**Background**

Builders of small machines and robots buy their axis motors online, one or two at a time. We need an AC servo motor with a built-in holding brake and position feedback to sell to them under our brand. It travels by parcel, and a motor with a torn connection comes back as a return. We plan on 30,000 a year. It is a middle-priced product: cost counts, but not ahead of service life.

**Goals**

- Give 750 W at 3000 rpm from a 220 V servo drive: 2.39 N m continuously and 7.16 N m at peak. Top speed is 5000 rpm.
- Hold 2.39 N m with all power off. The brake supply is 24 V and may sag by a tenth.
- Report position to the drive as 20 bits per turn, over one serial pair and a 5 V supply.
- Rotor inertia of 1.5 kg cm² at most.
- 20,000 h of bearing life at 3000 rpm, with 245 N across the shaft, 22.5 mm ahead of the mounting face, and 98 N along it either way.
- A damaged connection can be renewed without disturbing bearings or feedback.

**Constraints**

- Machine face: 80 mm square, centring collar 70 h7 and 3 mm high, four 6.6 mm holes on a 90 mm circle. M6 cap screws on 11 mm washers go in from behind the face.
- Shaft end: reaches 35 mm beyond the face, 19 h6 over at least 28 mm, 6 x 6 x 25 key, M6 end thread.
- Length behind the face 200 mm at most. Only the connections may leave the 80 mm square, on one side, up to 60 mm from the axis. Mass 4.2 kg at most.
- The machine's cables end 200 mm away, in a six-way connector of 4.2 mm pitch and a nine-way one of 4.14 mm.
- 0 to 40 °C, IP40, with dust, grease and some splashed oil at the shaft. Outside metal is earthed.

**Design reasoning**

Stations are in mm behind the mounting face.

## Decisions

**1. What the shaft end asks.** 2.39 N m x 314 rad/s is 750 W. With bearings centred at 14 and 142.3, the 245 N side load puts 245 x 164.8 / 128.3 = 315 N on the front bearing and 70 N on the rear one.

**2. Brake between the bearings.** From the front come bearing (8 to 20), stator stack (32 to 84), brake (106 to 137), rear bearing (138 to 147) and encoder, with the cover ending at 178. A brake behind the rear bearing would be easier to reach, but would lengthen the shaft's free tail from 12.7 to about 44 mm, and the encoder wheel sits on that tail. The price is that the rear bearing, 32 mm across, can't pass the brake's 20 mm bore and must go on after it.

**3. Corners that clear the bolts.** A round 80 mm frame would stand 5 mm from each bolt's axis, and an 11 mm washer needs 5.5. The frame is therefore a square with fluted corners, 5.7 mm off the bolts. Beside each flute a lobe holds the M4 threads for the end shields. The outline is constant, so the frame is extruded 6063-T6, 125 mm long. A die-cast frame would need about 2 mm of draft over that length, and the wall at the flutes is only 1.8 mm.

**4. Torque within 75 mm.** The stator is 75 mm across with a 42 mm bore and twelve teeth, each with 32 turns of 0.95 mm wire. At an assumed 0.85 T in the gap, the constant is 2.12 x 2 x 128 turns x 0.933 x 0.85 x 0.021 x 0.052 = 0.47 N m/A, so 5.1 A gives the rated torque. A rotor 1.4 times wider and half as long gives the same torque, but twice the inertia, which breaks the limit, and leaves about 8 mm for teeth and yoke.

**5. A stator in twelve segments.** A closed ring would save the joints. Its slot mouths are about 1.6 mm wide, however, and a needle for 0.95 mm wire is over 2 mm across. Single teeth are wound in the open, then joined by tongue and groove. The frame is shrunk over the ring, 0.09 mm tight. With the bore at its largest, 0.08 / (75 x 11.4e-6) = 94 K of warming frees it, at about 114 °C. Epoxy and a 2 mm pin carry the torque beyond that.

**6. A rotor that runs smoothly.** Ten poles against twelve teeth cog 60 times a turn, every 6°. The magnets lie in two rows, 3° apart, so the main ripple of one row cancels the other's. At 5000 rpm a 4.9 g magnet pulls with 0.0049 x 0.019 x 524² = 26 N, about 0.1 MPa on its bond. A glass-fibre wrap backs the bond, and the air gap over it is 0.45 mm.

**7. A front bearing that can't be pushed back.** A 6004 locates the shaft. A 6002 slides in the rear bracket under a 40 N wave spring, so the frame can grow. The spring alone would not hold the shaft against a 98 N push, so a steel retainer clamps the front outer ring with three M3 screws. With 5 N of rotor weight, the front bearing's equivalent load is 0.56 x 320 + 2 x 138 = 455 N, and (9400 / 455)³ is 8800 million turns, or 49,000 h at 3000 rpm.

**8. A brake that holds without power.** Six springs press an armature on a friction disc, and the disc on a counter plate. Each spring has a rate of 6.2 N/mm, is compressed 7.38 mm and gives 46 N. On two faces of 23 mm mean radius that holds 276 x 0.35 x 2 x 0.023 = 4.4 N m. With friction at 0.25 and springs a tenth weak, it is 2.86 N m. Springs of 40 N would give 2.48 N m there, and about 2.4 with a worn disc, which leaves no margin; a slip would let a raised arm fall. The coil must still lift the armature. On poles of 490 and 1320 mm², 271 N over a gap worn to 0.22 mm takes about 240 ampere-turns. At 21.6 V and 120 °C the coil gives 21.6 / 97.5 x 1420 = 315, and the rest is for the iron. The three spacers are 6.92 mm long: 3 for the disc, 3.8 for the armature and 0.12 for the gap.

**9. The gap round the shaft.** A plain 21 mm hole leaves 0.5 mm round the shaft. That stops IP40's 1 mm wire, but lets oil reach a bearing that has only shields. A 20 x 28 x 4 lip seal closes it. At 5000 rpm its lip rubs at 5.2 m/s.

**10. Twenty bits.** A resolver stands heat better but reads far more coarsely. An optical disc with 512 lines needs 2048 interpolated steps per line for 20 bits. The disc runs 1 mm from its sensor, and an error table is stored at the test stand. A microcontroller on the board interpolates and corrects the reading, and a line driver sends it over the serial pair.

**11. Leads that can be changed.** Sockets on the motor would not reach cables 200 mm away, so it has two leads, bought 330 and 320 mm long. A hexagonal ferrule in a pocket of the cap takes pull and twist. The power lead is spliced under two caps on the frame. The signal lead plugs into the encoder board, and the cover comes off without moving bracket or encoder.

## Making 30,000 a year

- **Flange, rear bracket, cover:** die-cast A380, drafted, with 0.7 mm left on turned faces.
- **Laminations:** stamped from 0.5 mm M400-50A and interlocked in the die.
- **Shaft:** turned C45, seats ground, seal land hardened.
- **Brake body and hub:** pressed and sintered. Armature and counter plate are stamped DC01, ground and phosphated.
- **Insulators, caps, encoder support:** moulded in glass-filled PBT.
- **Seals:** gaskets and seam seal are moulded NBR; grommets are cut from sheet.
- **Bought:** bearings, shaft seal, magnets, wire, code disc, sensor, chips, plugs, cable, screws.

## Assembly

1. Wind the segments, close the ring, solder on the connection board, fit the key and shrink on the frame.
2. Press cores and balance rings on the shaft; bond and wrap the magnets.
3. Fit the brake hub, hang the retainer on the shaft, then fit front bearing, circlip and flange with its seal.
4. Stand the shaft's output end on an anvil, lower the wound frame over the rotor and screw on the flange.
5. Slide the brake over its hub, then press on the rear bearing by its inner ring. The force runs down the shaft into the anvil, not through the front bearing.
6. Screw on the rear bracket, then draw the brake to it with the coil switched on, so that the disc centres itself.
7. Fit encoder, cover, leads and caps; add the shaft key.

## Check against the brief

- **750 W, 2.39 and 7.16 N m:** to be tested. Losses are estimated at 76 W and the winding at 105 °C, in 40 °C air on a 250 mm plate.
- **5000 rpm:** to be tested. The voltage between leads is 0.47 x 524 / 1.73 = 142 V, within 220 V.
- **Holding 2.39 N m:** to be tested. At the worst friction, with weak springs and the gap worn to 0.22 mm, it comes to 271 x 0.9 x 0.25 x 2 x 0.023 = 2.8 N m, 17% more than is asked.
- **Release at 21.6 V:** to be tested.
- **20 bits:** to be tested; the small parts round the board's chips are not drawn.
- **Inertia:** met by estimate: core 0.47, magnets and wrap 0.36, shaft 0.25 and the rest 0.2 make about 1.3 kg cm², with 1.5 allowed.
- **Bearing life:** met by load rating, 49,000 h at the front for 20,000 asked; the rear bearing carries far less. The grease's life at full heat is to be worked out with the bearing's maker and tested.
- **Changing leads:** met: the splices lie under the caps and the board plug under the cover, so bearings and encoder stay in place.
- **Machine face and shaft end:** met: collar 70 h7 and 3 mm high, four 6.6 mm holes on 90; the shaft reaches 35 mm, with its 6 x 6 x 25 key and M6 thread, and is 19 h6 over its last 32 mm (28 asked). The washers pass the frame with 0.2 mm to spare and seat 0.3 mm clear of the flange's neck.
- **Room and mass:** met: 178 mm long of 200, 53.4 mm from the axis over the caps of 60, 3.8 kg of 4.2. The leads are drawn hanging loose, up to 63 mm above the axis and out past a second side of the square; on the machine they must be led off on the caps' side, within the 60 mm.
- **Connectors and reach:** met: six ways at 4.2 mm and nine at 4.14, on leads with about 300 mm free for the 200 asked.
- **Parcel travel:** to be tested, with a pull on each lead and drops of the packed motor.
- **IP40, oil and 0 to 40 °C:** to be tested.
- **Earthing:** met by a bright pad on the frame and unpainted joint faces; resistance to be tested.
- **Price:** not costed; to be worked out before release.

Weak spots that stay open:

- The seal's lip may reach 95 °C at full load, and NBR bears about 100. Unless a test shows it cooler, the seal must be of FKM. Changing the seal means taking off the flange.
- The brake's teeth leave about 1° of play in the held shaft; the data sheet must say so.
- The brake can wear by only 0.1 mm. Past that it still holds, but may not open when it is hot and its supply is low. The drive must therefore stop the axis, and the brake only hold it. How many emergency stops use up the 0.1 mm has yet to be calculated.
- The winding has no temperature sensor; the drive must estimate heat from current, and I must ask you whether yours does.
- The rotor cores are 0.06 mm tight on the shaft, far more than the torque needs. The sheets yield a little at the bore, so the fit must be eased until they don't, and the pressing force must be tested.

design.py (build123d, millimetres) builds the pieces and their assembly, and ends with product, the parts list, where each made piece names the folder of its shop programs. Its other words: bodies: what moves as one, the first standing still; joins: how the copies of a body hold; joints: a tree, each at 0 in the pose drawn; after: joints that move first; stops: copies that meet at the end of a range; springs: their two ends; cables: drawn only; order: each copy with the way it comes from, and how far; show: about six seconds of the product at work; stands: false if it is held, hung or bolted down; mounted: what a wall, door or bench holds; in_place: wound, tied or threaded where it sits; yearly: how many are made in a year; spec: the ratings, loads, sizes and flows of such a product; drives: what moves each axis; tools: tool points with their payload; tolerances: datums, sizes and fits that matter, by piece. Part 1 of 3:

FILE: design.py
"""750 W AC servo motor with an 80 mm flange, a holding brake and an optical encoder.

Pieces round the shaft are drawn with z along it, toward the rear, and y up. A size that ends in _AT is a
station: the distance behind the mounting face. Caps and plugs are drawn as they stand, with z up.
"""
import math
from functools import cache

from build123d import *


# ---- Body
FRAME = 80
HALF = FRAME / 2
BODY_LEN = 178
FLUTE_STEP, FLUTE_R, LOBE_R, ROOT_R = 26.1, 39.3, 3, 2  # the flutes stand 5.7 off the mounting holes' axes: room for an M6 cap screw on an 11 mm washer
TIE_R, TIE_ANGLE = 42.5, 58  # circle of the four screws that hold each end shield, and the first of them
COVER_TIE_R, COVER_TIE_ANGLE = 41.8, 31.5
DRAFT, CORE_DRAFT, CAST_FILLET = 1, 2, 0.6
STOCK = 0.7  # on die-cast faces that are turned
LEAD_IN = 0.5
PILOT_LEN, PILOT_PLAY = 3, 0.04
CLEAR = {2.5: 2.9, 3: 3.4, 4: 4.5}
PITCH = {2.5: 0.45, 3: 0.5, 4: 0.7, 6: 1}

# ---- Front flange: IEC 60072 style face, collar 70 h7, four holes of 6.6 on a circle of 90
FLANGE_T, FLANGE_CORNER, FRAME_AT = 8, 8, 12
COLLAR_D, COLLAR_H, COLLAR_BORE = 70, 3, 65
MOUNT_R, MOUNT_D = 45, 6.6
RECESS_AT, NOSE_AT, NOSE_D, SHAFT_HOLE = 3.5, 1, 48.5, 21
POCKET_W, POCKET_DEPTH = 8.6, 4.3
RETAINER_R, RETAINER_ANGLE = 28.5, 90
WEB_AT, FLANGE_HUB_D, FLANGE_ROOM_D, RELIEF_D = 7, 48, 70.6, 38
RIB_W, RIB_AT, BOSS_D = 2.6, 12, 7.6
SEAL, SEAL_AT = (20, 28, 4), 2
SEAL_BOSS_D, SEAL_BOSS_AT, SEAL_LEAD, SEAL_MOUTH = 33, 7, 1, 0.35  # its bore is H8, with a lead-in of this length and flare, to DIN 3760
SEAL_FIT, LIP_FIT = 0.2, 0.4  # on the diameter, of its rubber rim in the bore and of its lip on the shaft
FRONT_BEARING, FRONT_BEARING_AT = (20, 42, 12, 27), 8  # 6004: bore, outside, width, inner ring
RETAINER_AT = FRONT_BEARING_AT + FRONT_BEARING[2]
FLANGE_HUB_AT = RETAINER_AT - 0.2  # the retainer bears on the outer ring, even on the narrowest
RETAINER_D, RETAINER_BORE, RETAINER_T = 56, 38, 2.5
EAR_D, EAR_ROOT_R = 6.5, 1.5  # the retainer's three ears lie between the coils' heads

# ---- Frame
BRACKET_AT = 137
FRAME_LEN = BRACKET_AT - FRAME_AT
STATOR_D, REAR_BORE = 75, 74
TIE_THREAD, TIE_DRILL = 10, 13
STATOR_KEY, STATOR_KEY_ANGLE, STATOR_KEY_PLAY = (2, 20), 285, 0.15  # a pin in one segment's notch runs in a groove of the frame
WIRE_HOLE_AT, WIRE_HOLE_D = 98, 7
EARTH_AT, BRAKE_WIRE_AT, BRAKE_WIRE_D = 114, 121.5, 5
EARTH_PAD_W, EARTH_PAD_LEN, EARTH_PAD_DEPTH = 6, 12.6, 0.2  # bright metal under the earth lug, milled after painting

# ---- Stator: twelve wound segments
TEETH, STACK_AT, STACK_LEN, LAMINA = 12, 32, 52, 0.5
LAYERS = round(STACK_LEN / LAMINA)
STACK_END = STACK_AT + STACK_LEN
TOOTH_PITCH, FIRST_TOOTH = 360 / TEETH, 15
INTERLOCK_D, INTERLOCK_H = 1.2, 0.25  # half-sheared pegs, by which the die clinches each sheet to the last
STATOR_LOCKS = [(30, 0), (34.6, 0)]
STATOR_BORE, SHRINK_FIT = 42, 0.09  # the fit lasts to a frame of 114 C; key and bond hold beyond that
TOOTH_W, TOOTH_ROOT, YOKE_IN, TIP_EDGE, TIP_W = 6.4, 22.6, 33, 21.5, 9.6
TONGUE_AT, TONGUE_R, BACK_NOTCH_R = 35.8, 0.8, 1.02  # the winder holds a segment by its notch
PEG_SPOTS, PEG_HOLE, PEG_D, PEG_LEN = [(26, 0), (34.5, 5), (34.5, -5)], 1.6, 1.4, 3
LINER_T, LINER_LAP, SLOT_R = 0.25, 2.3, 0.5  # the liners stand out of the stack, for 2.5 of creepage from wire to iron
LINER_LEN = STACK_LEN + 2 * LINER_LAP
FLAP_END, FLAP_GAP = 21.6, 0.02  # a flap of each liner lies along the middle of the slot
LINER_LIP = 0.8  # and a lip stands out past the tooth's tip, into the slot's mouth
CROWN_H, CROWN_R = 3, 0.7
INNER_WALL, OUTER_WALL = (21.3, 22.4, 7, 6.5), (33, 35.8, 13, 8.5)  # walls: from, to, width, height
BOARD_PIN_R, BOARD_PIN_D, BOARD_PIN_H = 34.3, 1.4, 2.4
COIL_FROM, COIL_TO, COIL_GAP = 22.9, 32.5, 0.3
WIRE_D, TAIL_X, TAIL_Y = 0.95, 31, 4.6
PCB_T = 1.6
STAR_AT, STAR_D, STAR_BORE = STACK_END + OUTER_WALL[3], 73, 35
TERMINAL_R, TERMINAL_ANGLES, TERMINAL_HOLE = 21, {"U": 53, "V": 97, "W": 127}, 1.4

# ---- Rotor: two rows of ten magnets
POLES, ROW_SKEW, ROW_LEN = 10, 3, STACK_LEN / 2
CORE_D, CORE_BORE, CORE_FIT = 34.6, 22, 0.06
RIDGE_W, RIDGE_H = 0.8, 0.5
INDEX_R, INDEX_D = 14.2, 2.5  # two holes lie half the skew off a pole, so that they line up when one core is turned over
MAGNET_T, MAGNET_EDGE, MAGNET_SPAN, BOND = 3, 1, 32.6, 0.05
WRAP_D = 41.1
BALANCE_D, BALANCE_T = 38, 3

# ---- Shaft: end 19 h6 with a 6 x 6 key to DIN 6885 and an M6 centre thread
SHAFT_D, SHAFT_OUT, SHOULDER_AT = 19, 35, -3
KEY_W, KEY_LEN, KEY_FLOOR, KEY_ANGLE = 6, 25, 6, -72
END_THREAD, END_DRILL, KEY_FIT = 20, 24, 0.02  # the keyways are P9
SEAT_FIT, COLLAR_STEP_D, SPACER_STEP_D, NECK_D = 0.01, 26, 21, 17.8
GROOVE_W, RELIEF_DEPTH, CLIP_GROOVE_D, HUB_GROOVE_D, CLIP_T = 1.3, 0.3, 19, 17, 1.2  # DIN 471
LAND_D, LAND_END = SEAL[0] - 0.05, FRONT_BEARING_AT - GROOVE_W  # the seal's land, hardened and plunge ground, lies within 20 h11; the bearing passes it without scoring it
HUB_AT, HUB_LEN, HUB_BORE, HUB_PLAY = 98.5, 11, 18, 0.03  # a slip fit, which leaves the sintered hub free of hoop stress
HUB_CLIP_AT = HUB_AT + HUB_LEN + 0.1
HUB_KEY_W, HUB_KEY_LEN, HUB_KEY_FLOOR, HUB_KEY_AT = 4, 8, 6.5, HUB_AT + 1.8
STUB_D, STUB_END, STUB_THREAD, STUB_DRILL = 8, 159.5, 7, 9.5

# ---- Brake: spring applied, 24 V
BRAKE_D, BRAKE_BORE, BRAKE_LEN = 66, 20, 21
COIL_GROOVE, COIL_DEPTH = (32, 48), 16
BRAKE_GAP, ARMATURE_T, DISC_T, PLATE_T = 0.12, 3.8, 3, 2.9  # at 120 C and 21.6 V, the coil still lifts the armature over a gap worn to 0.22
BRAKE_AT = BRACKET_AT - BRAKE_LEN
ARMATURE_AT = BRAKE_AT - BRAKE_GAP - ARMATURE_T
DISC_AT = ARMATURE_AT - DISC_T
PLATE_AT = DISC_AT - PLATE_T
BRAKE_SCREW_R, BRAKE_SCREW_ANGLE, PLATE_THREAD, BRAKE_THREAD = 29, 30, 8, 10.5
SPACER_D, SPACER_BORE, SPACER_LEN = 6, 3.2, BRAKE_AT - DISC_AT
SPRINGS, SPRING_R, SPRING_POCKET, SPRING_DEPTH = 6, 28.5, 6, 15
SPRING_D, SPRING_WIRE, SPRING_COILS, SPRING_FREE = 5.5, 0.9, 11, 22.5
SPRING_LEN = SPRING_DEPTH + BRAKE_GAP
DISC_D, BAND_BORE, DISC_RELIEF = 51, 41, 0.4  # the disc rubs on a raised band at its rim
DISC_BOSS_D, DISC_BOSS_LEN, DISC_RECESS_D = 37, 3.5, 32  # its teeth lie in a boss, ahead of the hub's circlip
PLATE_D, PLATE_BORE = 68, 40
LEAD_HOLE, COIL_SLEEVE = 4, (3.9, 3.1, 9)  # sleeve: outside, bore, length
SPLINE_TEETH, SPLINE_ROOT, SPLINE_TIP, SPLINE_PLAY, SPLINE_LEAD, HUB_LEAD = 12, 13.5, 15.3, 0.12, 0.3, 0.9

# ---- Rear bracket
RIM_T = 7.5
COVER_AT = BRACKET_AT + RIM_T
BRACKET_LEN, BRACKET_FLOOR, BRACKET_HUB_D = 16, 13, 40
SPIGOT_D, SPIGOT_PLAY, BRAKE_PLAY = 73, 0.1, 0.2
O_RING, O_GROOVE = (70, 1.5), (10, 2, 70.5)  # groove: behind the frame, width, root
REAR_BEARING, REAR_BEARING_AT = (15, 32, 9, 20.4), BRACKET_AT + 0.8  # 6002, whose shoulder must be 17 or more; it floats clear of the brake's back
SLIDE_FIT, WAVE_GAP, BRACKET_HOLE = 0.005, 1.5, 22
WAVE_AT = REAR_BEARING_AT + REAR_BEARING[2]

# ---- Encoder
ENCODER_AT = BRACKET_AT + BRACKET_LEN
ENCODER_D, SUPPORT_H, SUPPORT_WALL, SUPPORT_BORE, SUPPORT_WINDOW = 50, 13.5, 2, 17, 22
BOARD_D, ENCODER_SCREW_R, ENCODER_THREAD = 51, 21, 6
SUPPORT_PIN = (16.5, 17.3)
CODE_D, CODE_BORE, CODE_T, TRACK_R = 32, 12, 1, 13.5
CODE_AT = ENCODER_AT + 10  # 1 mm from the sensor, 0.4 to 1.7 at the limits; lines of 0.18 pitch cast a clear shadow over 2
SENSOR_WINDOW = (2, 3.4)
LINE_R, LINE_LEN, MARK_R, MARK_W, MARK_PITCH = TRACK_R + 1.1, 0.9, TRACK_R + 0.35, 0.45, 0.55  # all five tracks lie 0.15 inside the window
CENTRING_R = 15.5
CODE_HUB_AT, CODE_FLANGE, CODE_HUB_WALL, CODE_HUB_RECESS = ENCODER_AT, (18, 1.5), 2, 6.5
EMITTER_D, EMITTER_H, EMITTER_RIM, EMITTER_PITCH = 4.7, 5.5, 5.4, 2.54  # JEDEC TO-46, whose rim is 5.84 at most
EMITTER_POCKET, EMITTER_SEAT, EMITTER_BOSS_H, CHANNEL_W, CHANNEL_FLOOR = 5.9, 3.5, 6, 3.4, 1
SENSOR, SOCKET_Y, EMITTER_PADS = (5, 5, 1.5), 21, [(-1.27, -21), (1.27, -21)]
CONTROLLER, LINE_DRIVER, LINE_DRIVER_Y = (7, 7, 0.9), (3, 3, 0.9), 12  # on the board's rear face
BOARD_AT = ENCODER_AT + SUPPORT_H

# ---- Encoder cover
COVER_LEN = BODY_LEN - COVER_AT
COVER_DRAFT, COVER_EDGE_R, COVER_SEAT, SEAT_R = 2, 1.5, 27, 4.7
HEAD_NOTCH_R, HEAD_NOTCH_LEN = 4.4, 5.7
COVER_WALL, COVER_BORE_LEN, COVER_HOLE_D = 2.5, 9, 8

# ---- Caps
CAP_W, CAP_H, CAP_DRAFT, SEAM_DRAFT = 24.6, 12.6, 3, 0.6
POWER_CAP_AT, POWER_CAP_LEN, CAP_SEAM, BRAKE_CAP_LEN = 72.5, 25.5, 0.3, 28
BRAKE_CAP_AT = POWER_CAP_AT + POWER_CAP_LEN + CAP_SEAM
CAP_SCREW_X, POWER_SCREW_AT, BRAKE_SCREW_AT = 8.5, 85.5, 114.5
CAP_SEAT, CAP_NOTCH_R = 9, 3.2
CAP_WALL, CAP_BOSS_R, CAP_FILLET = 1.8, 4.3, 0.45
SLOPE_LEN, SLOPE_FOOT = 11, 5.4
ARCH_W, ARCH_H = 10, 9.5
ENC_CAP_W, ENC_CAP_LEN, ENC_CAP_H, ENC_CAP_SEAT = 23.6, 19.6, 12, 9
ENC_CAP_AT = BODY_LEN - ENC_CAP_LEN / 2
ENC_SCREWS = [(8.4, 6.3), (-8.4, -6.3)]
SNOUT_W, SNOUT_END, SNOUT_ANGLE = 10.6, (-10.2, 7.9), 45
GASKET_T, GASKET_SET, FOOT_D = 1, 0.8, 5  # free, and squeezed until the feet under the caps' screws seat on metal
LINING_T, LINING_LEN, LUG_WINDOW = 0.9, 4.2, (6.8, 13)
POWER_LEAD_D, ENC_LEAD_D, LEAD_H = 7.5, 6, 5.6
GROMMET_WALL, GROMMET_LEN, GROMMET_SQUEEZE = 1, 2, 0.1
GRIP_W, ENC_GRIP_W, GRIP_LEN = 13, 16, 10
FERRULE_BACK, FERRULE_LEN, FERRULE_WALL, FERRULE_PLAY = 5.3, 2.6, 0.7, 0.1  # a hexagonal ferrule in a pocket holds each lead against pull, push and twist
SEAM_SEAL_LEN, SEAM_SEAL_WALL = 7, 1
SPLICE_AT, SPLICE_X, SPLICE_H, SPLICE = 103, 1.8, 7, (3, 1.3, 8)  # outside, bore, length
PHASE_SPLICE_AT, PHASE_SPLICE, PHASE_SPLICE_SPOTS = 85.5, (3.6, 1.8, 8), [(2.1, 6.6), (0, 3), (-2.1, 6.6)]  # spots: across, and over the frame

# ---- Plugs: Mini-Fit Jr. 2 x 3 and Mini-Universal Mate-N-Lok 3 x 3
POWER_PITCH, SIGNAL_PITCH, TOWER = 4.2, 4.14, 3.7
POWER_PLUG_LEN, SIGNAL_PLUG_LEN, SIGNAL_PLUG_W = 19.6, 23.7, 14
SHELL_FROM, SHELL_W, SHELL_LEN, SHELL_H, SHELL_WALL = 20, 18.8, 17, 9.3, 1.2
SHELL_SLOPE, SHELL_TAIL_H = (7.5, 10.5), 5.5
SHELL_LIP, SHELL_GROOVE, SHELL_GRIP = 2.1, 1.8, 0.5  # the groove takes the plug's rim, and the tail squeezes the lead
SHELL_SCREW, SHELL_SEAT = (6, 13.7), 2
TAPPING_D, TAPPING_LEN, SHELL_PILOT = 2.2, 6.5, 1.8
SLEEVE_D, SLEEVE_FROM = 9.4, 0.82
POWER_CURL = [(1, -52, 93), (9, -24, 99.5), (26, 3, 89), (52, 0, 65), (70, -27, 43), (68, -48, 14), (63, -71, 4.5), (57, -112, 8)]
SIGNAL_CURL = [(-16, -136, 89), (-18, -88, 91), (-13, -65, 89), (2, -40, 87.5), (31, -9, 93.5), (48, 10, 75), (60, -6, 47), (63, -31, 28)]
SHEATH_T, LEAD_INSIDE, LEAD_IN_PLUG, CRIMP = 0.8, 9.4, 2, 0.06

MOTOR = Location((0, 0, HALF), (90, 0, 0))
POWER_PLUG = Location((52, -165, 41), (-48, 9, 6))
SIGNAL_PLUG = Location((56, -93, 20), (3, -10, -7))
ON_FLOOR = (Align.CENTER, Align.CENTER, Align.MIN)


def polar(r, angle):
    return r * math.cos(math.radians(angle)), r * math.sin(math.radians(angle))


def ring_of(r, count, first):
    return [polar(r, first + k * 360 / count) for k in range(count)]


def lean(length, angle=DRAFT):
    return length * math.tan(math.radians(angle))


def station(z, turn=0, xy=(0, 0), flipped=False):
    """The place of a piece at a station; a flipped piece has its z toward the shaft end."""
    return MOTOR * Location((*xy, z), (0, 0, turn)) * Rotation(180 * flipped, 0, 0)


def on_top(z, x=0, height=0):
    return Location((x, -z, FRAME + height))


def point(place, *xyz):
    return (place * Pos(*xyz)).position


def heading(place, *xyz):
    return point(place, *xyz) - place.position


TIES, COVER_TIES = ring_of(TIE_R, 4, TIE_ANGLE), ring_of(COVER_TIE_R, 4, COVER_TIE_ANGLE)
MOUNTS, RETAINER_SCREWS = ring_of(MOUNT_R, 4, 45), ring_of(RETAINER_R, 3, RETAINER_ANGLE)
BRAKE_SCREWS, SPRING_SPOTS = ring_of(BRAKE_SCREW_R, 3, BRAKE_SCREW_ANGLE), ring_of(SPRING_R, SPRINGS, 0)
ENCODER_SCREWS = ring_of(ENCODER_SCREW_R, 2, 0)
TOOTH_ANGLES = [FIRST_TOOTH + k * TOOTH_PITCH for k in range(TEETH)]
CAP_SCREWS = [(side * CAP_SCREW_X, z) for z in (POWER_SCREW_AT, BRAKE_SCREW_AT) for side in (-1, 1)]
# The encoder cap stands on the cover's drafted top; this is its place in the cover's coordinates.
COVER_PAD = Location((0, HALF - lean(ENC_CAP_AT - COVER_AT, COVER_DRAFT), ENC_CAP_AT - COVER_AT), (COVER_DRAFT - 90, 0, 0))
ENC_CAP = station(COVER_AT) * COVER_PAD * Pos(0, 0, GASKET_SET)
SNOUT = Location(SNOUT_END, SNOUT_ANGLE)


def profile(corners, plane=Plane.XY):
    """A face through corners (x, y), or (x, y, radius) where the corner is rounded."""
    with BuildSketch(plane) as face:
        Polygon(*[c[:2] for c in corners], align=None)
        for x, y, *radius in corners:
            if radius:
                fillet(face.vertices().sort_by_distance((x, y, 0))[0], radius[0])
    return face.sketch


def half_section(corners):
    """A half section (r, z) to revolve about z."""
    return profile(corners, Plane.XZ)


def slab(width, length, radius, x=0, y=0):
    with BuildSketch() as face:
        with Locations((x, y)):
            RectangleRounded(width, length, radius)
    return face.sketch


def slot(width, length, x=0, y=0):
    """Round at both ends of its longer side."""
    with BuildSketch() as face:
        with Locations((x, y)):
            SlotOverall(max(width, length), min(width, length), rotation=90 * (length > width))
    return face.sketch


def annulus(outside, bore):
    with BuildSketch() as face:
        Circle(outside / 2)
        Circle(bore / 2, mode=Mode.SUBTRACT)
    return face.sketch


def drafted(sketch, wide, narrow, angle=DRAFT):
    """The sketch drawn from z = wide to z = narrow, its sides leaning in by the angle."""
    with BuildPart() as body:
        extrude(Pos(0, 0, wide) * sketch, abs(narrow - wide), dir=(0, 0, narrow - wide))
        draft([f for f in body.faces() if abs(f.normal_at().Z) < 0.5], Plane((0, 0, wide), z_dir=(0, 0, narrow - wide)), angle)
    return body.part


def pin(d, wide, narrow, angle=CORE_DRAFT):
    """A boss or core pin of diameter d at z = wide."""
    with BuildPart() as body:
        revolve(half_section([(0, wide), (d / 2, wide), (d / 2 - lean(abs(narrow - wide), angle), narrow), (0, narrow)]), Axis.Z)
    return body.part


def inside_corners(part, where=lambda middle: True):
    """The sharp hollow edges of a part whose middles lie where asked."""
    normals = {}
    for face in part.faces():
        for edge in face.edges():
            normals.setdefault(edge, []).append(face.normal_at(edge @ 0.5))
    sharp = {edge: (n[0] - n[-1]).normalized() for edge, n in normals.items() if n[0].dot(n[-1]) < 0.9 and where(edge @ 0.5)}
    return [edge for edge, way in sharp.items() if part.is_inside(edge @ 0.5 + way * 0.05)]


def tapped(d, thread, drilled):
    """A blind tapped hole from z = 0 along +z, with the drill's point."""
    core = (d - PITCH[d]) / 2
    with BuildPart() as hole:
        revolve(half_section([(0, 0), (d / 2, 0), (d / 2, thread), (core, thread), (core, drilled), (0, drilled + lean(core, 31))]), Axis.Z)
    return hole.part


def fluted(inset=0, seats=False):
    """The body's outline: a square whose corner flutes clear the mounting bolts. seats: less the cover screws' seats."""
    half, step = HALF - inset, FLUTE_STEP - inset
    with BuildSketch() as outline:
        Rectangle(2 * half, 2 * step)
        Rectangle(2 * step, 2 * half)
        with BuildSketch(mode=Mode.PRIVATE) as floors:
            Circle(FLUTE_R - inset)
            Rectangle(2 * half - 4, 2 * half - 4, mode=Mode.INTERSECT)
        add(floors.sketch)
        fillet([v for v in outline.vertices() if max(abs(v.X), abs(v.Y)) < half - 1], ROOT_R + inset)
        fillet([v for v in outline.vertices() if max(abs(v.X), abs(v.Y)) > half - 0.01], LOBE_R - inset)
        if seats:
            before, (x, y) = outline.vertices(), COVER_TIES[0]
            with PolarLocations(0, 4):
                add(profile([(HALF + 5, y - SEAT_R), (HALF + 5, HALF), (x - 9, y + 6.5), (x - 3, y - SEAT_R, SEAT_R)]), mode=Mode.SUBTRACT)
            fillet([v for v in outline.vertices() if math.hypot(v.X, v.Y) > FLUTE_R - inset - 0.01 and not x - 1 < max(abs(v.X), abs(v.Y)) < x + 1 and v.distance_to(before.sort_by_distance(v)[0]) > 0.01], 2)
    return outline.sketch


def corner_notch(x, y, radius, reach=12):
    """Room round a screw head at (x, y), open toward the nearest corner."""
    sx, sy = math.copysign(1, x), math.copysign(1, y)
    return slab(reach + radius, reach + radius, radius, x + sx * (reach - radius) / 2, y + sy * (reach - radius) / 2)


# ---------------------------------------------------------------- housing

@cache
def flange_plate():
    grown = lean(STOCK)
    return drafted(slab(FRAME + 2 * grown, FRAME + 2 * grown, FLANGE_CORNER), -STOCK, FLANGE_T)


def flange_pocket():
    """Room for the head of a shield screw, open to the flange's side."""
    return drafted(slot(POCKET_W, 2 * POCKET_W, TIES[0][0], TIES[0][1] + POCKET_W / 2), -STOCK, POCKET_DEPTH, CORE_DRAFT)


@cache
def flange_casting():
    hub, room, bore, boss_end = FLANGE_HUB_D / 2, FLANGE_ROOM_D / 2, FRONT_BEARING[1] / 2, RETAINER_R + BOSS_D / 2
    collar, pilot, pilot_end, hub_end = COLLAR_D / 2 + STOCK, STATOR_D / 2 + STOCK, FRAME_AT + PILOT_LEN, FLANGE_HUB_AT + STOCK
    shoulder, hole = FRONT_BEARING_AT + STOCK, SHAFT_HOLE / 2 - STOCK
    seal_boss, seal_bore, seal_floor = SEAL_BOSS_D / 2, SEAL[1] / 2 - STOCK, SEAL_AT + STOCK
    with BuildPart() as casting:
        add(flange_plate())
        add(drafted(fluted(lean(FLANGE_T)), FLANGE_T, FRAME_AT + STOCK))
        Cylinder(collar, 2 * RETAINER_AT, mode=Mode.SUBTRACT)
        revolve(half_section([
            (hole, NOSE_AT), (NOSE_D / 2, NOSE_AT, 1.2), (NOSE_D / 2 + 0.3, RECESS_AT, 0.8), (COLLAR_BORE / 2 - 0.4, RECESS_AT, 0.5),
            (COLLAR_BORE / 2, -COLLAR_H), (collar - 0.1, -COLLAR_H), (collar + 0.1, -STOCK), (pilot, -STOCK), (pilot, FRAME_AT + STOCK),
            (pilot - 0.1, pilot_end), (room, pilot_end), (room - 0.5, WEB_AT, 1), (hub + 0.5, WEB_AT, 1), (hub, hub_end),
            (bore - 0.3, hub_end), (bore - 0.9, shoulder, 0.8), (RELIEF_D / 2, shoulder), (RELIEF_D / 2 - 0.35, RECESS_AT, 0.8), (seal_boss + 0.3, RECESS_AT, 0.8),
            (seal_boss, SEAL_BOSS_AT), (seal_bore + 0.35, SEAL_BOSS_AT), (seal_bore, seal_floor, 0.8), (hole + 0.2, seal_floor)]), Axis.Z)
        with PolarLocations(0, 3, RETAINER_ANGLE):  # the retainer screws' bosses run into the hub
            add(drafted(slot(boss_end - bore, BOSS_D, (boss_end + bore) / 2), WEB_AT - 1, hub_end, CORE_DRAFT))
        with PolarLocations(0, 6, RETAINER_ANGLE):
            add(drafted(slab(room - hub + 2.4, RIB_W, 1, (room + hub) / 2), WEB_AT - 1, RIB_AT, 3))
        with PolarLocations(0, 4):
            add(flange_pocket(), mode=Mode.SUBTRACT)
        with Locations(*MOUNTS):
            add(pin(MOUNT_D - 0.5, -STOCK, FLANGE_T), mode=Mode.SUBTRACT)
        with Locations(*TIES):
            add(pin(CLEAR[4] - 0.4, FRAME_AT + STOCK, POCKET_DEPTH), mode=Mode.SUBTRACT)
        with Locations(*COVER_TIES):  # lightening cores
            add(pin(4.6, FRAME_AT + STOCK, 2.5), mode=Mode.SUBTRACT)
        fillet(inside_corners(casting.part, lambda p: p.Z < 0 or p.Z > RECESS_AT + 1 and math.hypot(p.X, p.Y) < room), CAST_FILLET)
    return casting.part


FLANGE_FRONT = [(COLLAR_D / 2 - LEAD_IN, -COLLAR_H), (COLLAR_D / 2, LEAD_IN - COLLAR_H), (COLLAR_D / 2, 0)]
FLANGE_PILOT = [((STATOR_D - PILOT_PLAY) / 2 - LEAD_IN, FRAME_AT + PILOT_LEN), ((STATOR_D - PILOT_PLAY) / 2, FRAME_AT + PILOT_LEN - LEAD_IN), ((STATOR_D - PILOT_PLAY) / 2, FRAME_AT)]
FLANGE_SEAT = [(FRONT_BEARING[1] / 2 + LEAD_IN, FLANGE_HUB_AT), (FRONT_BEARING[1] / 2, FLANGE_HUB_AT - LEAD_IN), (FRONT_BEARING[1] / 2, FRONT_BEARING_AT)]
SEAL_SEAT = [(SEAL[1] / 2 + SEAL_MOUTH, SEAL_BOSS_AT), (SEAL[1] / 2, SEAL_BOSS_AT - SEAL_LEAD), (SEAL[1] / 2, SEAL_AT)]


def make_front_flange():
    with BuildPart() as flange:
        add(flange_casting())
        revolve(half_section([*FLANGE_FRONT, (FRAME, 0), (FRAME, -COLLAR_H)]), Axis.Z, mode=Mode.SUBTRACT)
        revolve(half_section([*FLANGE_PILOT, (FRAME, FRAME_AT), (FRAME, FRAME_AT + PILOT_LEN)]), Axis.Z, mode=Mode.SUBTRACT)
        revolve(half_section([(0, RETAINER_AT + 2), (HALF, RETAINER_AT + 2), (HALF, FLANGE_HUB_AT), *FLANGE_SEAT, (0, FRONT_BEARING_AT)]), Axis.Z, mode=Mode.SUBTRACT)
        revolve(half_section([(0, SEAL_BOSS_AT), *SEAL_SEAT, (SHAFT_HOLE / 2, SEAL_AT), (SHAFT_HOLE / 2, 0), (0, 0)]), Axis.Z, mode=Mode.SUBTRACT)
        for spots, d in ((MOUNTS, MOUNT_D), (TIES, CLEAR[4]), (RETAINER_SCREWS, CLEAR[3])):
            with Locations(*spots):
                Hole(d / 2)
    return flange.part


def retainer_outline():
    with BuildSketch() as outline:
        Circle(RETAINER_D / 2)
        with Locations(*RETAINER_SCREWS):
            Circle(EAR_D / 2)
        fillet([v for v in outline.vertices() if math.hypot(v.X, v.Y) < RETAINER_R and abs(v.Y) > 1], EAR_ROOT_R)
    return outline.sketch


def make_bearing_retainer():
    with BuildPart() as retainer:
        extrude(retainer_outline(), RETAINER_T)
        Hole(RETAINER_BORE / 2)
        with Locations(*RETAINER_SCREWS):
            Hole(3 / 2)
    return retainer.part


FRAME_BORE = [(STATOR_D / 2 + LEAD_IN, 0), (STATOR_D / 2, LEAD_IN), (STATOR_D / 2, STACK_END - FRAME_AT), (REAR_BORE / 2, STACK_END - FRAME_AT + (STATOR_D - REAR_BORE) / 2),
              (REAR_BORE / 2, FRAME_LEN - LEAD_IN), (REAR_BORE / 2 + LEAD_IN, FRAME_LEN)]
FRAME_TOP_HOLES = [*[(x, z, 2.5) for x, z in CAP_SCREWS], (0, EARTH_AT, 3), (0, WIRE_HOLE_AT, WIRE_HOLE_D), (0, BRAKE_WIRE_AT, BRAKE_WIRE_D)]

EARTH_PAD_AT = EARTH_AT - (EARTH_PAD_LEN - EARTH_PAD_W) / 2


def key_groove():
    width = STATOR_KEY[0] + 2 * STATOR_KEY_PLAY
    return Rot(Z=STATOR_KEY_ANGLE) * slot(2 * width, width, (STATOR_D + SHRINK_FIT - width) / 2)


def make_frame():
    with BuildPart() as frame:
        extrude(fluted(), FRAME_LEN)
        extrude(key_groove(), FRAME_LEN, mode=Mode.SUBTRACT)
        extrude(Location((0, HALF, EARTH_PAD_AT - FRAME_AT), (-90, 0, 0)) * slot(EARTH_PAD_W, EARTH_PAD_LEN), -EARTH_PAD_DEPTH, mode=Mode.SUBTRACT)
        revolve(half_section([(0, 0), *FRAME_BORE, (0, FRAME_LEN)]), Axis.Z, mode=Mode.SUBTRACT)
        with Locations(*TIES, *[Location((x, y, FRAME_LEN), (180, 0, 0)) for x, y in TIES]):
            add(tapped(4, TIE_THREAD, TIE_DRILL), mode=Mode.SUBTRACT)
        for x, z, d in FRAME_TOP_HOLES:
            with Locations(Location((x, HALF, z - FRAME_AT), (-90, 0, 0))):
                Hole(d / 2, depth=8)
    return frame.part


BRACKET_SEAT_END = WAVE_AT + WAVE_GAP - BRACKET_AT


@cache
def bracket_casting():
    hub, room, bore = BRACKET_HUB_D / 2, (BRAKE_D + BRAKE_PLAY) / 2 - STOCK, REAR_BEARING[1] / 2
    pilot, spigot, back, hole = REAR_BORE / 2 + STOCK, SPIGOT_D / 2 + STOCK, BRACKET_LEN + STOCK, BRACKET_HOLE / 2 - STOCK
    with BuildPart() as casting:
        add(drafted(fluted(-lean(STOCK)), -STOCK, RIM_T + STOCK))
        Cylinder(room + 2, 2 * back, mode=Mode.SUBTRACT)
        revolve(half_section([
            (room + 0.2, -PILOT_LEN), (pilot - 0.1, -PILOT_LEN), (pilot, -STOCK), (spigot, RIM_T + STOCK), (spigot - 0.3, back), (hole, back),
            (hole + 0.2, BRACKET_SEAT_END - STOCK), (bore - 0.9, BRACKET_SEAT_END - STOCK, 0.8), (bore - 0.3, -STOCK), (hub, -STOCK),
            (hub + 0.5, BRACKET_FLOOR, 1), (room - 0.5, BRACKET_FLOOR, 1)]), Axis.Z)
        with PolarLocations(0, 3, BRAKE_SCREW_ANGLE):
            add(drafted(slab(BOSS_D + 3, BOSS_D - 0.6, 3, BRAKE_SCREW_R + 1.5), BRACKET_FLOOR + 1, -STOCK, CORE_DRAFT))
        with Locations(*ENCODER_SCREWS):
            add(pin(BOSS_D - 1, BRACKET_FLOOR + 1, BRACKET_LEN - ENCODER_THREAD - 4.5))
        with PolarLocations(0, 6, BRAKE_SCREW_ANGLE):
            add(drafted(slab(room - hub + 2.4, RIB_W + 0.4, 1, (room + hub) / 2), BRACKET_FLOOR + 1, 2, 3))
        with Locations(*TIES):
            add(pin(CLEAR[4] - 0.4, -STOCK, RIM_T + STOCK), mode=Mode.SUBTRACT)
        with Locations(*BRAKE_SCREWS):
            add(pin(CLEAR[3] - 0.2, -STOCK, RIM_T + STOCK), mode=Mode.SUBTRACT)
        fillet(inside_corners(casting.part), CAST_FILLET)
    return casting.part


BRACKET_PILOT = [((REAR_BORE - PILOT_PLAY) / 2 - LEAD_IN, -PILOT_LEN), ((REAR_BORE - PILOT_PLAY) / 2, LEAD_IN - PILOT_LEN), ((REAR_BORE - PILOT_PLAY) / 2, 0)]
BRAKE_SEAT = [((BRAKE_D + BRAKE_PLAY) / 2 + LEAD_IN, -PILOT_LEN), ((BRAKE_D + BRAKE_PLAY) / 2, LEAD_IN - PILOT_LEN), ((BRAKE_D + BRAKE_PLAY) / 2, 0)]
BRACKET_SEAT = [((REAR_BEARING[1] + SLIDE_FIT) / 2 + LEAD_IN, 0), ((REAR_BEARING[1] + SLIDE_FIT) / 2, LEAD_IN), ((REAR_BEARING[1] + SLIDE_FIT) / 2, BRACKET_SEAT_END)]
BRACKET_SPIGOT = [((SPIGOT_D - SPIGOT_PLAY) / 2 - LEAD_IN, BRACKET_LEN), ((SPIGOT_D - SPIGOT_PLAY) / 2, BRACKET_LEN - 1.5), ((SPIGOT_D - SPIGOT_PLAY) / 2, RIM_T)]


def make_rear_bracket():
    groove_at, groove_w, groove_d = O_GROOVE
    with BuildPart() as bracket:
        add(bracket_casting())
        revolve(half_section([*BRACKET_PILOT, (FRAME, 0), (FRAME, -PILOT_LEN)]), Axis.Z, mode=Mode.SUBTRACT)
        revolve(half_section([(0, -PILOT_LEN), *BRAKE_SEAT, *BRACKET_SEAT, (BRACKET_HOLE / 2, BRACKET_SEAT_END), (BRACKET_HOLE / 2, BRACKET_LEN), *BRACKET_SPIGOT,
                         (FRAME, RIM_T), (FRAME, BRACKET_LEN + 2), (0, BRACKET_LEN + 2)]), Axis.Z, mode=Mode.SUBTRACT)
        with Locations((0, 0, groove_at)):
            add(washer(FRAME, groove_d, groove_w), mode=Mode.SUBTRACT)
        for spots, d in ((TIES, CLEAR[4]), (COVER_TIES, 4), (BRAKE_SCREWS, CLEAR[3])):
            with Locations(*spots):
                Hole(d / 2)
        with Locations(*[Location((x, y, BRACKET_LEN), (180, 0, 0)) for x, y in ENCODER_SCREWS]):
            add(tapped(2.5, ENCODER_THREAD, ENCODER_THREAD + 1.5), mode=Mode.SUBTRACT)
    return bracket.part


@cache
def cover_skin():
    with BuildPart() as skin:
        add(drafted(fluted(lean(COVER_SEAT, COVER_DRAFT), seats=True), COVER_SEAT, COVER_LEN, COVER_DRAFT))
        fillet(skin.edges().group_by(Axis.Z)[-1], COVER_EDGE_R)
        with Locations(COVER_PAD * Pos(0, -ENC_CAP_LEN / 2 + 2, -2)):  # the edge stays square under the cap
            Box(ENC_CAP_W - 2, 4.2, 4)
        split(bisect_by=Plane.XY.offset(COVER_LEN), keep=Keep.BOTTOM)
        add(drafted(fluted(-lean(STOCK, COVER_DRAFT)), -STOCK, COVER_SEAT, COVER_DRAFT))
    return skin.part


def head_notch():
    """Room in the cover's rim for the head of a shield screw."""
    return drafted(corner_notch(*TIES[0], HEAD_NOTCH_R + 0.1), -STOCK, HEAD_NOTCH_LEN, CORE_DRAFT)


@cache
def cover_casting():
    mouth, roof = SPIGOT_D / 2 - 0.4, COVER_LEN - COVER_WALL
    with BuildPart() as casting:
        add(cover_skin())
        revolve(half_section([(0, -STOCK), (mouth, -STOCK), (mouth - lean(roof, COVER_DRAFT), roof, 2), (0, roof)]), Axis.Z, mode=Mode.SUBTRACT)
        with PolarLocations(0, 4):
            add(head_notch(), mode=Mode.SUBTRACT)
        with PolarLocations(COVER_TIE_R, 4, 90 - COVER_TIE_ANGLE):  # lightening cores
            add(pin(5, HEAD_NOTCH_LEN - 1, COVER_LEN - 9, 1.5), mode=Mode.SUBTRACT)
        with Locations(*COVER_TIES):
            add(pin(CLEAR[4] + 1, -STOCK, COVER_SEAT / 2, 1.5), mode=Mode.SUBTRACT)
    return casting.part


COVER_MOUTH = [(SPIGOT_D / 2 + LEAD_IN, 0), (SPIGOT_D / 2, 1.5), (SPIGOT_D / 2, COVER_BORE_LEN), (SPIGOT_D / 2 - 1, COVER_BORE_LEN + 1)]


def make_encoder_cover():
    with BuildPart() as cover:
        add(cover_casting())
        revolve(half_section([(0, -2), (FRAME, -2), (FRAME, 0), *COVER_MOUTH, (0, COVER_MOUTH[-1][1])]), Axis.Z, mode=Mode.SUBTRACT)
        with Locations(*COVER_TIES):
            Hole(CLEAR[4] / 2)
        for spot, d in (((0, 0), COVER_HOLE_D), *[(s, 2.5) for s in ENC_SCREWS]):
            with Locations(COVER_PAD * Pos(spot)):
                Hole(d / 2, depth=7)
    return cover.part


# ---------------------------------------------------------------- caps

def side_notches(y, length=0):
    """Room for the two screw heads of a cap, open to its sides; length draws it out toward the rear."""
    with BuildPart() as notches:
        for side in (-1, 1):
            add(drafted(slab(4 * CAP_NOTCH_R, 2 * CAP_NOTCH_R + 0.2 + length, CAP_NOTCH_R, side * (CAP_SCREW_X + CAP_NOTCH_R), y - length / 2), CAP_H + 1, CAP_SEAT, CAP_DRAFT))
    return notches.part


def cap_room(length, y, roof):
    """The hollow under a cap on the frame, less its two screw bosses."""
    with BuildPart() as room:
        add(drafted(slab(CAP_W - 2 * CAP_WALL, length - 2 * CAP_WALL, 1, 0, -length / 2), 0, roof, CAP_DRAFT))
        for side in (-1, 1):
            add(drafted(slab(4 * CAP_BOSS_R, 2 * CAP_BOSS_R + 0.4, CAP_BOSS_R, side * (CAP_SCREW_X + CAP_BOSS_R), y), roof, 0), mode=Mode.SUBTRACT)
    return room.part


def arch(width, height):
    """A doorway in x and z, its sides drafted."""
    top = width / 2 - lean(height, CAP_DRAFT)
    return profile([(-width / 2, 0), (width / 2, 0), (top, height, top - 0.2), (-top, height, top - 0.2)], Plane.XZ)


def doorway(y):
    """The way for the earth and brake wires through the seam between two caps."""
    with BuildPart() as way:
        extrude(Pos(0, y) * arch(ARCH_W, ARCH_H), 3, both=True)
    return way.part


def lead_arch(lead, wall):
    """A doorway that stands this far off the lead."""
    return arch(lead + 2 * wall + 2 * lean(LEAD_H, CAP_DRAFT), LEAD_H + lead / 2 + wall)


def cord_grip(width, roof):
    """The block inside a cap's outlet; y = 0 is the foot of the cap's wall."""
    return drafted(slab(width, 2 * GRIP_LEN, 1), roof, 0)


def lead_way(lead):
    """The slot through a cord grip, with a pocket for the grommet and one for the ferrule."""
    flats, play = lead + 2 * FERRULE_WALL, 2 * (FERRULE_PLAY + lean(LEAD_H, SEAM_DRAFT))
    with BuildPart() as way:
        extrude(lead_arch(lead, GROMMET_WALL), GRIP_LEN, both=True)
        add(drafted(slab(GRIP_W, GROMMET_LEN, 0.5, 0, -CAP_WALL - GROMMET_LEN / 2), 0, CAP_H, SEAM_DRAFT), mode=Mode.INTERSECT)
        extrude(lead_arch(lead, 0.1), GRIP_LEN + 1, both=True)
        add(drafted(slab(flats + play, FERRULE_LEN + play, 0.2, 0, -FERRULE_BACK - FERRULE_LEN / 2), 0, LEAD_H + flats / math.sqrt(3), SEAM_DRAFT))
    return way.part


def on_feet(shell, screws):
    """A cap with its screw holes, and round each a foot that passes through the gasket."""
    with BuildPart() as cap:
        add(shell)
        with Locations(*screws):
            add(pin(FOOT_D, 0, -GASKET_SET, DRAFT))
            add(pin(CLEAR[2.5] + 0.3, -GASKET_SET, CAP_H, DRAFT), mode=Mode.SUBTRACT)
    return cap.part


@cache
def power_cap_skin():
    with BuildPart() as skin:
        add(drafted(slab(CAP_W, POWER_CAP_LEN + 3, 1.5, 0, -(POWER_CAP_LEN + 3) / 2), 0, CAP_H, CAP_DRAFT))
        fillet(skin.edges().group_by(Axis.Z)[-1], 0.6)
        split(bisect_by=Plane((0, -POWER_CAP_LEN, 0), z_dir=(0, 1, -lean(1, SEAM_DRAFT))))
        add(side_notches(POWER_CAP_AT - POWER_SCREW_AT), mode=Mode.SUBTRACT)
    return skin.part


def make_power_cap():
    y, roof = POWER_CAP_AT - POWER_SCREW_AT, CAP_H - CAP_WALL
    with BuildPart() as room:
        add(cap_room(POWER_CAP_LEN, y, roof))
        add(cord_grip(GRIP_W, roof), mode=Mode.SUBTRACT)
    with BuildPart() as cap:
        add(power_cap_skin())
        add(room.part, mode=Mode.SUBTRACT)
        add(doorway(-POWER_CAP_LEN), mode=Mode.SUBTRACT)
        fillet(inside_corners(cap.part), CAP_FILLET)
        add(lead_way(POWER_LEAD_D), mode=Mode.SUBTRACT)
    return on_feet(cap.part, [(-CAP_SCREW_X, y), (CAP_SCREW_X, y)])


def brake_cap_slope(inset=0):
    rise = CAP_H - SLOPE_FOOT
    return Plane((0, -BRAKE_CAP_LEN, SLOPE_FOOT), z_dir=(0, -rise, SLOPE_LEN)).offset(-inset)


@cache
def brake_cap_skin():
    with BuildPart() as skin:
        add(drafted(slab(CAP_W, BRAKE_CAP_LEN + 3, 1.5, 0, (3 - BRAKE_CAP_LEN) / 2), 0, CAP_H, CAP_DRAFT))
        split(bisect_by=brake_cap_slope(), keep=Keep.BOTTOM)
        fillet([e for e in skin.edges() if e.bounding_box().min.Z > SLOPE_FOOT - 1], 0.6)
        split(bisect_by=Plane((0, 0, 0), z_dir=(0, -1, -lean(1, SEAM_DRAFT))))
        add(side_notches(BRAKE_CAP_AT - BRAKE_SCREW_AT, SLOPE_LEN), mode=Mode.SUBTRACT)
    return skin.part


def make_brake_cap():
    y = BRAKE_CAP_AT - BRAKE_SCREW_AT
    with BuildPart() as room:
        add(cap_room(BRAKE_CAP_LEN, y, CAP_H - CAP_WALL))
        split(bisect_by=brake_cap_slope(CAP_WALL), keep=Keep.BOTTOM)
    with BuildPart() as cap:
        add(brake_cap_skin())
        add(room.part, mode=Mode.SUBTRACT)
        add(doorway(0), mode=Mode.SUBTRACT)
        fillet(inside_corners(cap.part, lambda p: p.Y > y), CAP_FILLET)
    return on_feet(cap.part, [(-CAP_SCREW_X, y), (CAP_SCREW_X, y)])


def encoder_cap_outline():
    """A rectangle with a short snout for the lead at its front left corner."""
    x, y, radius = ENC_CAP_W / 2, ENC_CAP_LEN / 2, 1.6
    left, right = [(SNOUT * Pos(side * SNOUT_W / 2, 0)).position for side in (-1, 1)]
    return profile([(-x, -y, radius), (x, -y, radius), (x, y, radius), (right.X + right.Y - y, y), (right.X, right.Y, radius), (left.X, left.Y, radius), (-x, left.X + left.Y + x)])


@cache
def encoder_cap_skin():
    with BuildPart() as skin:
        add(drafted(encoder_cap_outline(), 0, ENC_CAP_H, CAP_DRAFT))
        fillet(skin.edges().group_by(Axis.Z)[-1], 0.8)
        for x, y in ENC_SCREWS:
            add(drafted(corner_notch(x, y, CAP_NOTCH_R), ENC_CAP_H + 1, ENC_CAP_SEAT, CAP_DRAFT), mode=Mode.SUBTRACT)
    return skin.part

def make_encoder_cap():
    roof = ENC_CAP_H - CAP_WALL
    with BuildPart() as room:
        add(drafted(slab(ENC_CAP_W - 2 * CAP_WALL, ENC_CAP_LEN - 2 * CAP_WALL, 4), 0, roof, CAP_DRAFT))
        for x, y in ENC_SCREWS:
            add(drafted(corner_notch(x, y, CAP_BOSS_R + 0.2), roof, 0), mode=Mode.SUBTRACT)
        add(SNOUT * cord_grip(ENC_GRIP_W, roof), mode=Mode.SUBTRACT)
    with BuildPart() as cap:
        add(encoder_cap_skin())
        add(room.part, mode=Mode.SUBTRACT)
        fillet(inside_corners(cap.part), CAP_FILLET)
        add(SNOUT * lead_way(ENC_LEAD_D), mode=Mode.SUBTRACT)
    return on_feet(cap.part, ENC_SCREWS)


def grommet(lead):
    """Squeezed between its pocket and the lead; y = 0 is the foot of the cap's wall."""
    with BuildPart() as bush:
        extrude(Pos(0, -CAP_WALL) * lead_arch(lead, GROMMET_WALL + GROMMET_SQUEEZE), GROMMET_LEN, dir=(0, -1, 0))
        with Locations(Location((0, 0, LEAD_H), (90, 0, 0))):
            Hole(lead / 2 - GROMMET_SQUEEZE)
    return bush.part


def make_power_grommet():
    return grommet(POWER_LEAD_D)


def make_encoder_grommet():
    return grommet(ENC_LEAD_D)


def make_seam_seal():
    """Lines the doorway between the two caps and shuts their seam; a flange inside each cap keeps it there."""
    over = 1.5 * GROMMET_SQUEEZE
    with BuildPart() as seal:
        extrude(arch(ARCH_W + 2 * over, ARCH_H + over), SEAM_SEAL_LEN / 2, both=True)
        for side in (-1, 1):
            extrude(Pos(0, side * SEAM_SEAL_LEN / 2) * arch(ARCH_W + 1.8, ARCH_H + 0.8), SEAM_SEAL_WALL, dir=(0, -side, 0))
        extrude(arch(ARCH_W - 2 * SEAM_SEAL_WALL, ARCH_H - SEAM_SEAL_WALL), SEAM_SEAL_LEN, both=True, mode=Mode.SUBTRACT)
    return seal.part


GASKET_LEN = POWER_CAP_LEN + CAP_SEAM + BRAKE_CAP_LEN


def gasket(outline, screws, wire_holes):
    """A flat seal with a collar that lines each wire hole, given as (x, y, diameter)."""
    with BuildPart() as seal:
        extrude(outline, GASKET_T)
        with Locations(*screws):
            Hole(FOOT_D / 2 + 0.05)
        for x, y, d in wire_holes:
            with Locations((x, y)):
                add(pin(d - 0.1, 0, -LINING_LEN, DRAFT))
                add(pin(d - 2 * LINING_T, GASKET_T, -LINING_LEN, DRAFT), mode=Mode.SUBTRACT)
    return seal.part


FRAME_WIRE_HOLES = [(0, POWER_CAP_AT - WIRE_HOLE_AT, WIRE_HOLE_D), (0, POWER_CAP_AT - BRAKE_WIRE_AT, BRAKE_WIRE_D)]
COVER_WIRE_HOLES = [(0, 0, COVER_HOLE_D)]


def make_frame_gasket():
    with BuildSketch() as outline:
        add(slab(CAP_W, GASKET_LEN, 1.5, 0, -GASKET_LEN / 2))
        add(slab(*LUG_WINDOW, 2.5, 0, POWER_CAP_AT - EARTH_AT + (LUG_WINDOW[1] - LUG_WINDOW[0]) / 2), mode=Mode.SUBTRACT)
    return gasket(outline.sketch, [(x, POWER_CAP_AT - z) for x, z in CAP_SCREWS], FRAME_WIRE_HOLES)


def make_cover_gasket():
    return gasket(encoder_cap_outline(), ENC_SCREWS, COVER_WIRE_HOLES)


# ---------------------------------------------------------------- stator

def stator_outline():
    """One tooth with its share of the yoke, a tongue on one side and a groove on the other."""
    side, outer = TOOTH_PITCH / 2, (STATOR_D + SHRINK_FIT) / 2
    half = [(YOKE_IN, lean(YOKE_IN, side)), (YOKE_IN, TOOTH_W / 2, SLOT_R), (TOOTH_ROOT, TOOTH_W / 2, SLOT_R), (TIP_EDGE, TIP_W / 2), (STATOR_BORE / 2 - 2, TIP_W / 2 - 0.4)]
    with BuildSketch() as outline:
        add(profile([polar(outer + 3, -side), polar(outer + 3, side), *half, *[(x, -y, *r) for x, y, *r in reversed(half)]]))
        Circle(outer, mode=Mode.INTERSECT)
        Circle(STATOR_BORE / 2, mode=Mode.SUBTRACT)
        with Locations(polar(TONGUE_AT, side)):
            Circle(TONGUE_R)
        with Locations(polar(TONGUE_AT, -side)):
            Circle(TONGUE_R, mode=Mode.SUBTRACT)
        with Locations((outer, 0)):
            Circle(BACK_NOTCH_R, mode=Mode.SUBTRACT)
    return outline.sketch


def lamination(outline, holes, locks, end):
    """A sheet with a peg above and a pit below at each lock. The end sheet of a stack is pierced there, so that the stack parts from the next."""
    with BuildPart() as sheet:
        extrude(outline, LAMINA)
        for spots, d in holes:
            with Locations(*spots):
                Hole(d / 2)
        with Locations(*locks):
            if end:
                Hole(INTERLOCK_D / 2)
            else:
                Cylinder(INTERLOCK_D / 2, LAMINA + INTERLOCK_H, align=ON_FLOOR)
                Cylinder(INTERLOCK_D / 2, INTERLOCK_H, align=ON_FLOOR, mode=Mode.SUBTRACT)
    return sheet.part


def make_stator_lamination(end=False):
    return lamination(stator_outline(), [(PEG_SPOTS, PEG_HOLE)], STATOR_LOCKS, end)


def make_stator_end_lamination():
    return make_stator_lamination(end=True)


def make_stator_key():
    with BuildPart() as key:
        Cylinder(STATOR_KEY[0] / 2, STATOR_KEY[1], align=ON_FLOOR)
        chamfer(key.edges().filter_by(GeomType.CIRCLE), 0.3)
    return key.part


LIP_END = Vector(TIP_EDGE, TIP_W / 2) + Vector(TIP_EDGE - TOOTH_ROOT, (TIP_W - TOOTH_W) / 2).normalized() * LINER_LIP
LINER_PATH = [*[(x, lean(x, TOOTH_PITCH / 2) - FLAP_GAP) for x in (FLAP_END, YOKE_IN)], (YOKE_IN, TOOTH_W / 2), (TOOTH_ROOT, TOOTH_W / 2), (LIP_END.X, LIP_END.Y)]


def film(path, side):
    with BuildPart() as liner:
        with BuildSketch():
            with BuildLine():
                FilletPolyline(*path, radius=SLOT_R)
                offset(amount=LINER_T, side=side)
            make_face()
        extrude(amount=LINER_LEN / 2, both=True)
    return liner.part


def make_slot_liner():
    """Film that wraps one side of a coil; z runs both ways from the middle of the stack.

    Its flap stands open for winding. Folded shut, it covers the coil toward the segments' seam and the next phase.
    """
    return film(LINER_PATH, Side.LEFT)


COIL_CORE = TOOTH_W + 2 * LINER_T


def make_tooth_insulator():
    with BuildPart() as insulator:
        half = TOOTH_W / 2
        extrude(profile([(-half, 0), (half, 0), (half, CROWN_H, CROWN_R), (-half, CROWN_H, CROWN_R)], Plane.YZ.offset(INNER_WALL[0] + 0.5)), OUTER_WALL[0] - INNER_WALL[0])
        for start, end, width, height in (INNER_WALL, OUTER_WALL):
            add(drafted(slab(end - start, width, 0.4, (start + end) / 2), 0, height, 0.8))
        with Locations(*PEG_SPOTS):
            add(pin(PEG_D, 0, -PEG_LEN, DRAFT))
        with Locations((BOARD_PIN_R, 0)):
            add(pin(BOARD_PIN_D, OUTER_WALL[3], OUTER_WALL[3] + BOARD_PIN_H, DRAFT))
        fillet(inside_corners(insulator.part, lambda p: 0 < p.Z < CROWN_H + 1 and p.X > COIL_TO), 0.3)
    return insulator.part


def make_coil():
    """32 turns round one tooth, with both tails led up to the connection board; the turns are drawn as one block"""
    length = STACK_LEN + 2 * CROWN_H
    with BuildPart() as coil:
        for x in (COIL_FROM, COIL_TO):
            build = lean(x, TOOTH_PITCH / 2) - COIL_GAP - COIL_CORE / 2
            with BuildSketch(Plane.YZ.offset(x)):
                RectangleRounded(COIL_CORE + 2 * build, length + 2 * build, CROWN_R + build)
        loft(ruled=True)
        with BuildSketch(Plane.YZ):
            RectangleRounded(COIL_CORE, length, CROWN_R)
        extrude(amount=YOKE_IN, mode=Mode.SUBTRACT)
        with Locations(*[(TAIL_X, side * TAIL_Y, STACK_LEN / 2) for side in (-1, 1)]):
            Cylinder(WIRE_D / 2, OUTER_WALL[3] + PCB_T + 1, align=ON_FLOOR)
    return coil.part


TAIL_SPOTS = [polar(math.hypot(TAIL_X, TAIL_Y), a + side * math.degrees(math.atan2(TAIL_Y, TAIL_X))) for a in TOOTH_ANGLES for side in (-1, 1)]
TERMINALS = {phase: polar(TERMINAL_R, a) for phase, a in TERMINAL_ANGLES.items()}
TAIL_HOLE, BOARD_PIN_HOLE = WIRE_D + 0.25, BOARD_PIN_D + 0.2


def make_connection_board():
    with BuildPart() as board:
        extrude(annulus(STAR_D, STAR_BORE), PCB_T)
        for spots, d in ((TAIL_SPOTS, TAIL_HOLE), (TERMINALS.values(), TERMINAL_HOLE), (ring_of(BOARD_PIN_R, TEETH, FIRST_TOOTH), BOARD_PIN_HOLE)):
            with Locations(*spots):
                Hole(d / 2)
    return board.part


# ---------------------------------------------------------------- rotor

CORE_AT, CORE_END = STACK_AT - BALANCE_T, STACK_END + BALANCE_T
SEAT_D, CORE_SEAT_D, HUB_SEAT_D = FRONT_BEARING[0] + SEAT_FIT, CORE_BORE + CORE_FIT, HUB_BORE - HUB_PLAY
REAR_SEAT_D, STUB_SEAT_D = REAR_BEARING[0] + SEAT_FIT, STUB_D - 0.01
NECK_AT = HUB_CLIP_AT + GROOVE_W + 2
# Steps of the shaft: diameter, from, to.
SHAFT_STEPS = [(SHAFT_D, -SHAFT_OUT, SHOULDER_AT), (LAND_D, SHOULDER_AT, LAND_END), (SEAT_D, LAND_END, RETAINER_AT), (COLLAR_STEP_D, RETAINER_AT, CORE_AT),
               (CORE_SEAT_D, CORE_AT, CORE_END + 1), (SPACER_STEP_D, CORE_END + 1, HUB_AT), (HUB_SEAT_D, HUB_AT, NECK_AT), (NECK_D, NECK_AT, REAR_BEARING_AT),
               (REAR_SEAT_D, REAR_BEARING_AT, WAVE_AT), (STUB_SEAT_D, WAVE_AT, STUB_END)]
# The circlips' grooves and the reliefs at shoulders: root diameter, from.
SHAFT_GROOVES = [(CLIP_GROOVE_D, LAND_END), (FRONT_BEARING[0] - 2 * RELIEF_DEPTH, RETAINER_AT - GROOVE_W), (CORE_BORE - 2 * RELIEF_DEPTH, CORE_AT),
                 (HUB_BORE - 2 * RELIEF_DEPTH, HUB_AT), (HUB_GROOVE_D, HUB_CLIP_AT), (REAR_BEARING[0] - 2 * RELIEF_DEPTH, REAR_BEARING_AT)]
SHAFT_CHAMFER, LOW_STEP = 0.4, 0.8
SHAFT_LEADS = {SHAFT_D: 2 * SHAFT_CHAMFER, LAND_D: SEAL_LEAD}  # longer lead-ins, for the coupling and for the seal's lip


def shaft_outline(stock=None):
    """(r, z) from end to end, with a chamfer on the outer edge of each step; a low step is all chamfer. stock: what is left on a radius for grinding."""
    extra = [(stock or {}).get(d, 0) for d, _, _ in SHAFT_STEPS]
    radii, points = [0, *[d / 2 + over for (d, _, _), over in zip(SHAFT_STEPS, extra)], 0], []
    for k, (d, start, end) in enumerate(SHAFT_STEPS):
        before, r, after = radii[k:k + 3]
        lead, trail = SHAFT_LEADS.get(d, SHAFT_CHAMFER) + extra[k], SHAFT_CHAMFER + extra[k]
        points += [(r - lead if r - before > LOW_STEP else before, start), (r, start + lead)] if r > before else [(r, start)]
        points += [(r, end - trail), (r - trail if r - after > LOW_STEP else after, end)] if r > after else [(r, end)]
    return [p for p, last in zip(points, [None, *points]) if p != last]


def keyway(width, floor, start, end, tight=0):
    """A way with round ends on the +x side, this much narrower than its key."""
    with BuildPart() as way:
        with BuildSketch(Plane.YZ.offset(floor)):
            with Locations((0, (start + end) / 2)):
                SlotOverall(end - start, width - tight, rotation=90)
        extrude(amount=width)
    return way.part


END_KEYWAY = (KEY_W, KEY_FLOOR, -SHAFT_OUT - KEY_W, KEY_LEN - SHAFT_OUT)
HUB_KEYWAY = (HUB_KEY_W, HUB_KEY_FLOOR, HUB_KEY_AT, HUB_KEY_AT + HUB_KEY_LEN)


def make_shaft():
    with BuildPart() as shaft:
        revolve(half_section([(0, -SHAFT_OUT), *shaft_outline(), (0, STUB_END)]), Axis.Z)
        for d, z in SHAFT_GROOVES:
            with Locations((0, 0, z)):
                add(washer(COLLAR_STEP_D + 2, d, GROOVE_W), mode=Mode.SUBTRACT)
        add([keyway(*END_KEYWAY, KEY_FIT), keyway(*HUB_KEYWAY, KEY_FIT)], mode=Mode.SUBTRACT)
        with Locations((0, 0, -SHAFT_OUT)):
            add(tapped(6, END_THREAD, END_DRILL), mode=Mode.SUBTRACT)
        with Locations(Location((0, 0, STUB_END), (180, 0, 0))):
            add(tapped(3, STUB_THREAD, STUB_DRILL), mode=Mode.SUBTRACT)
    return shaft.part
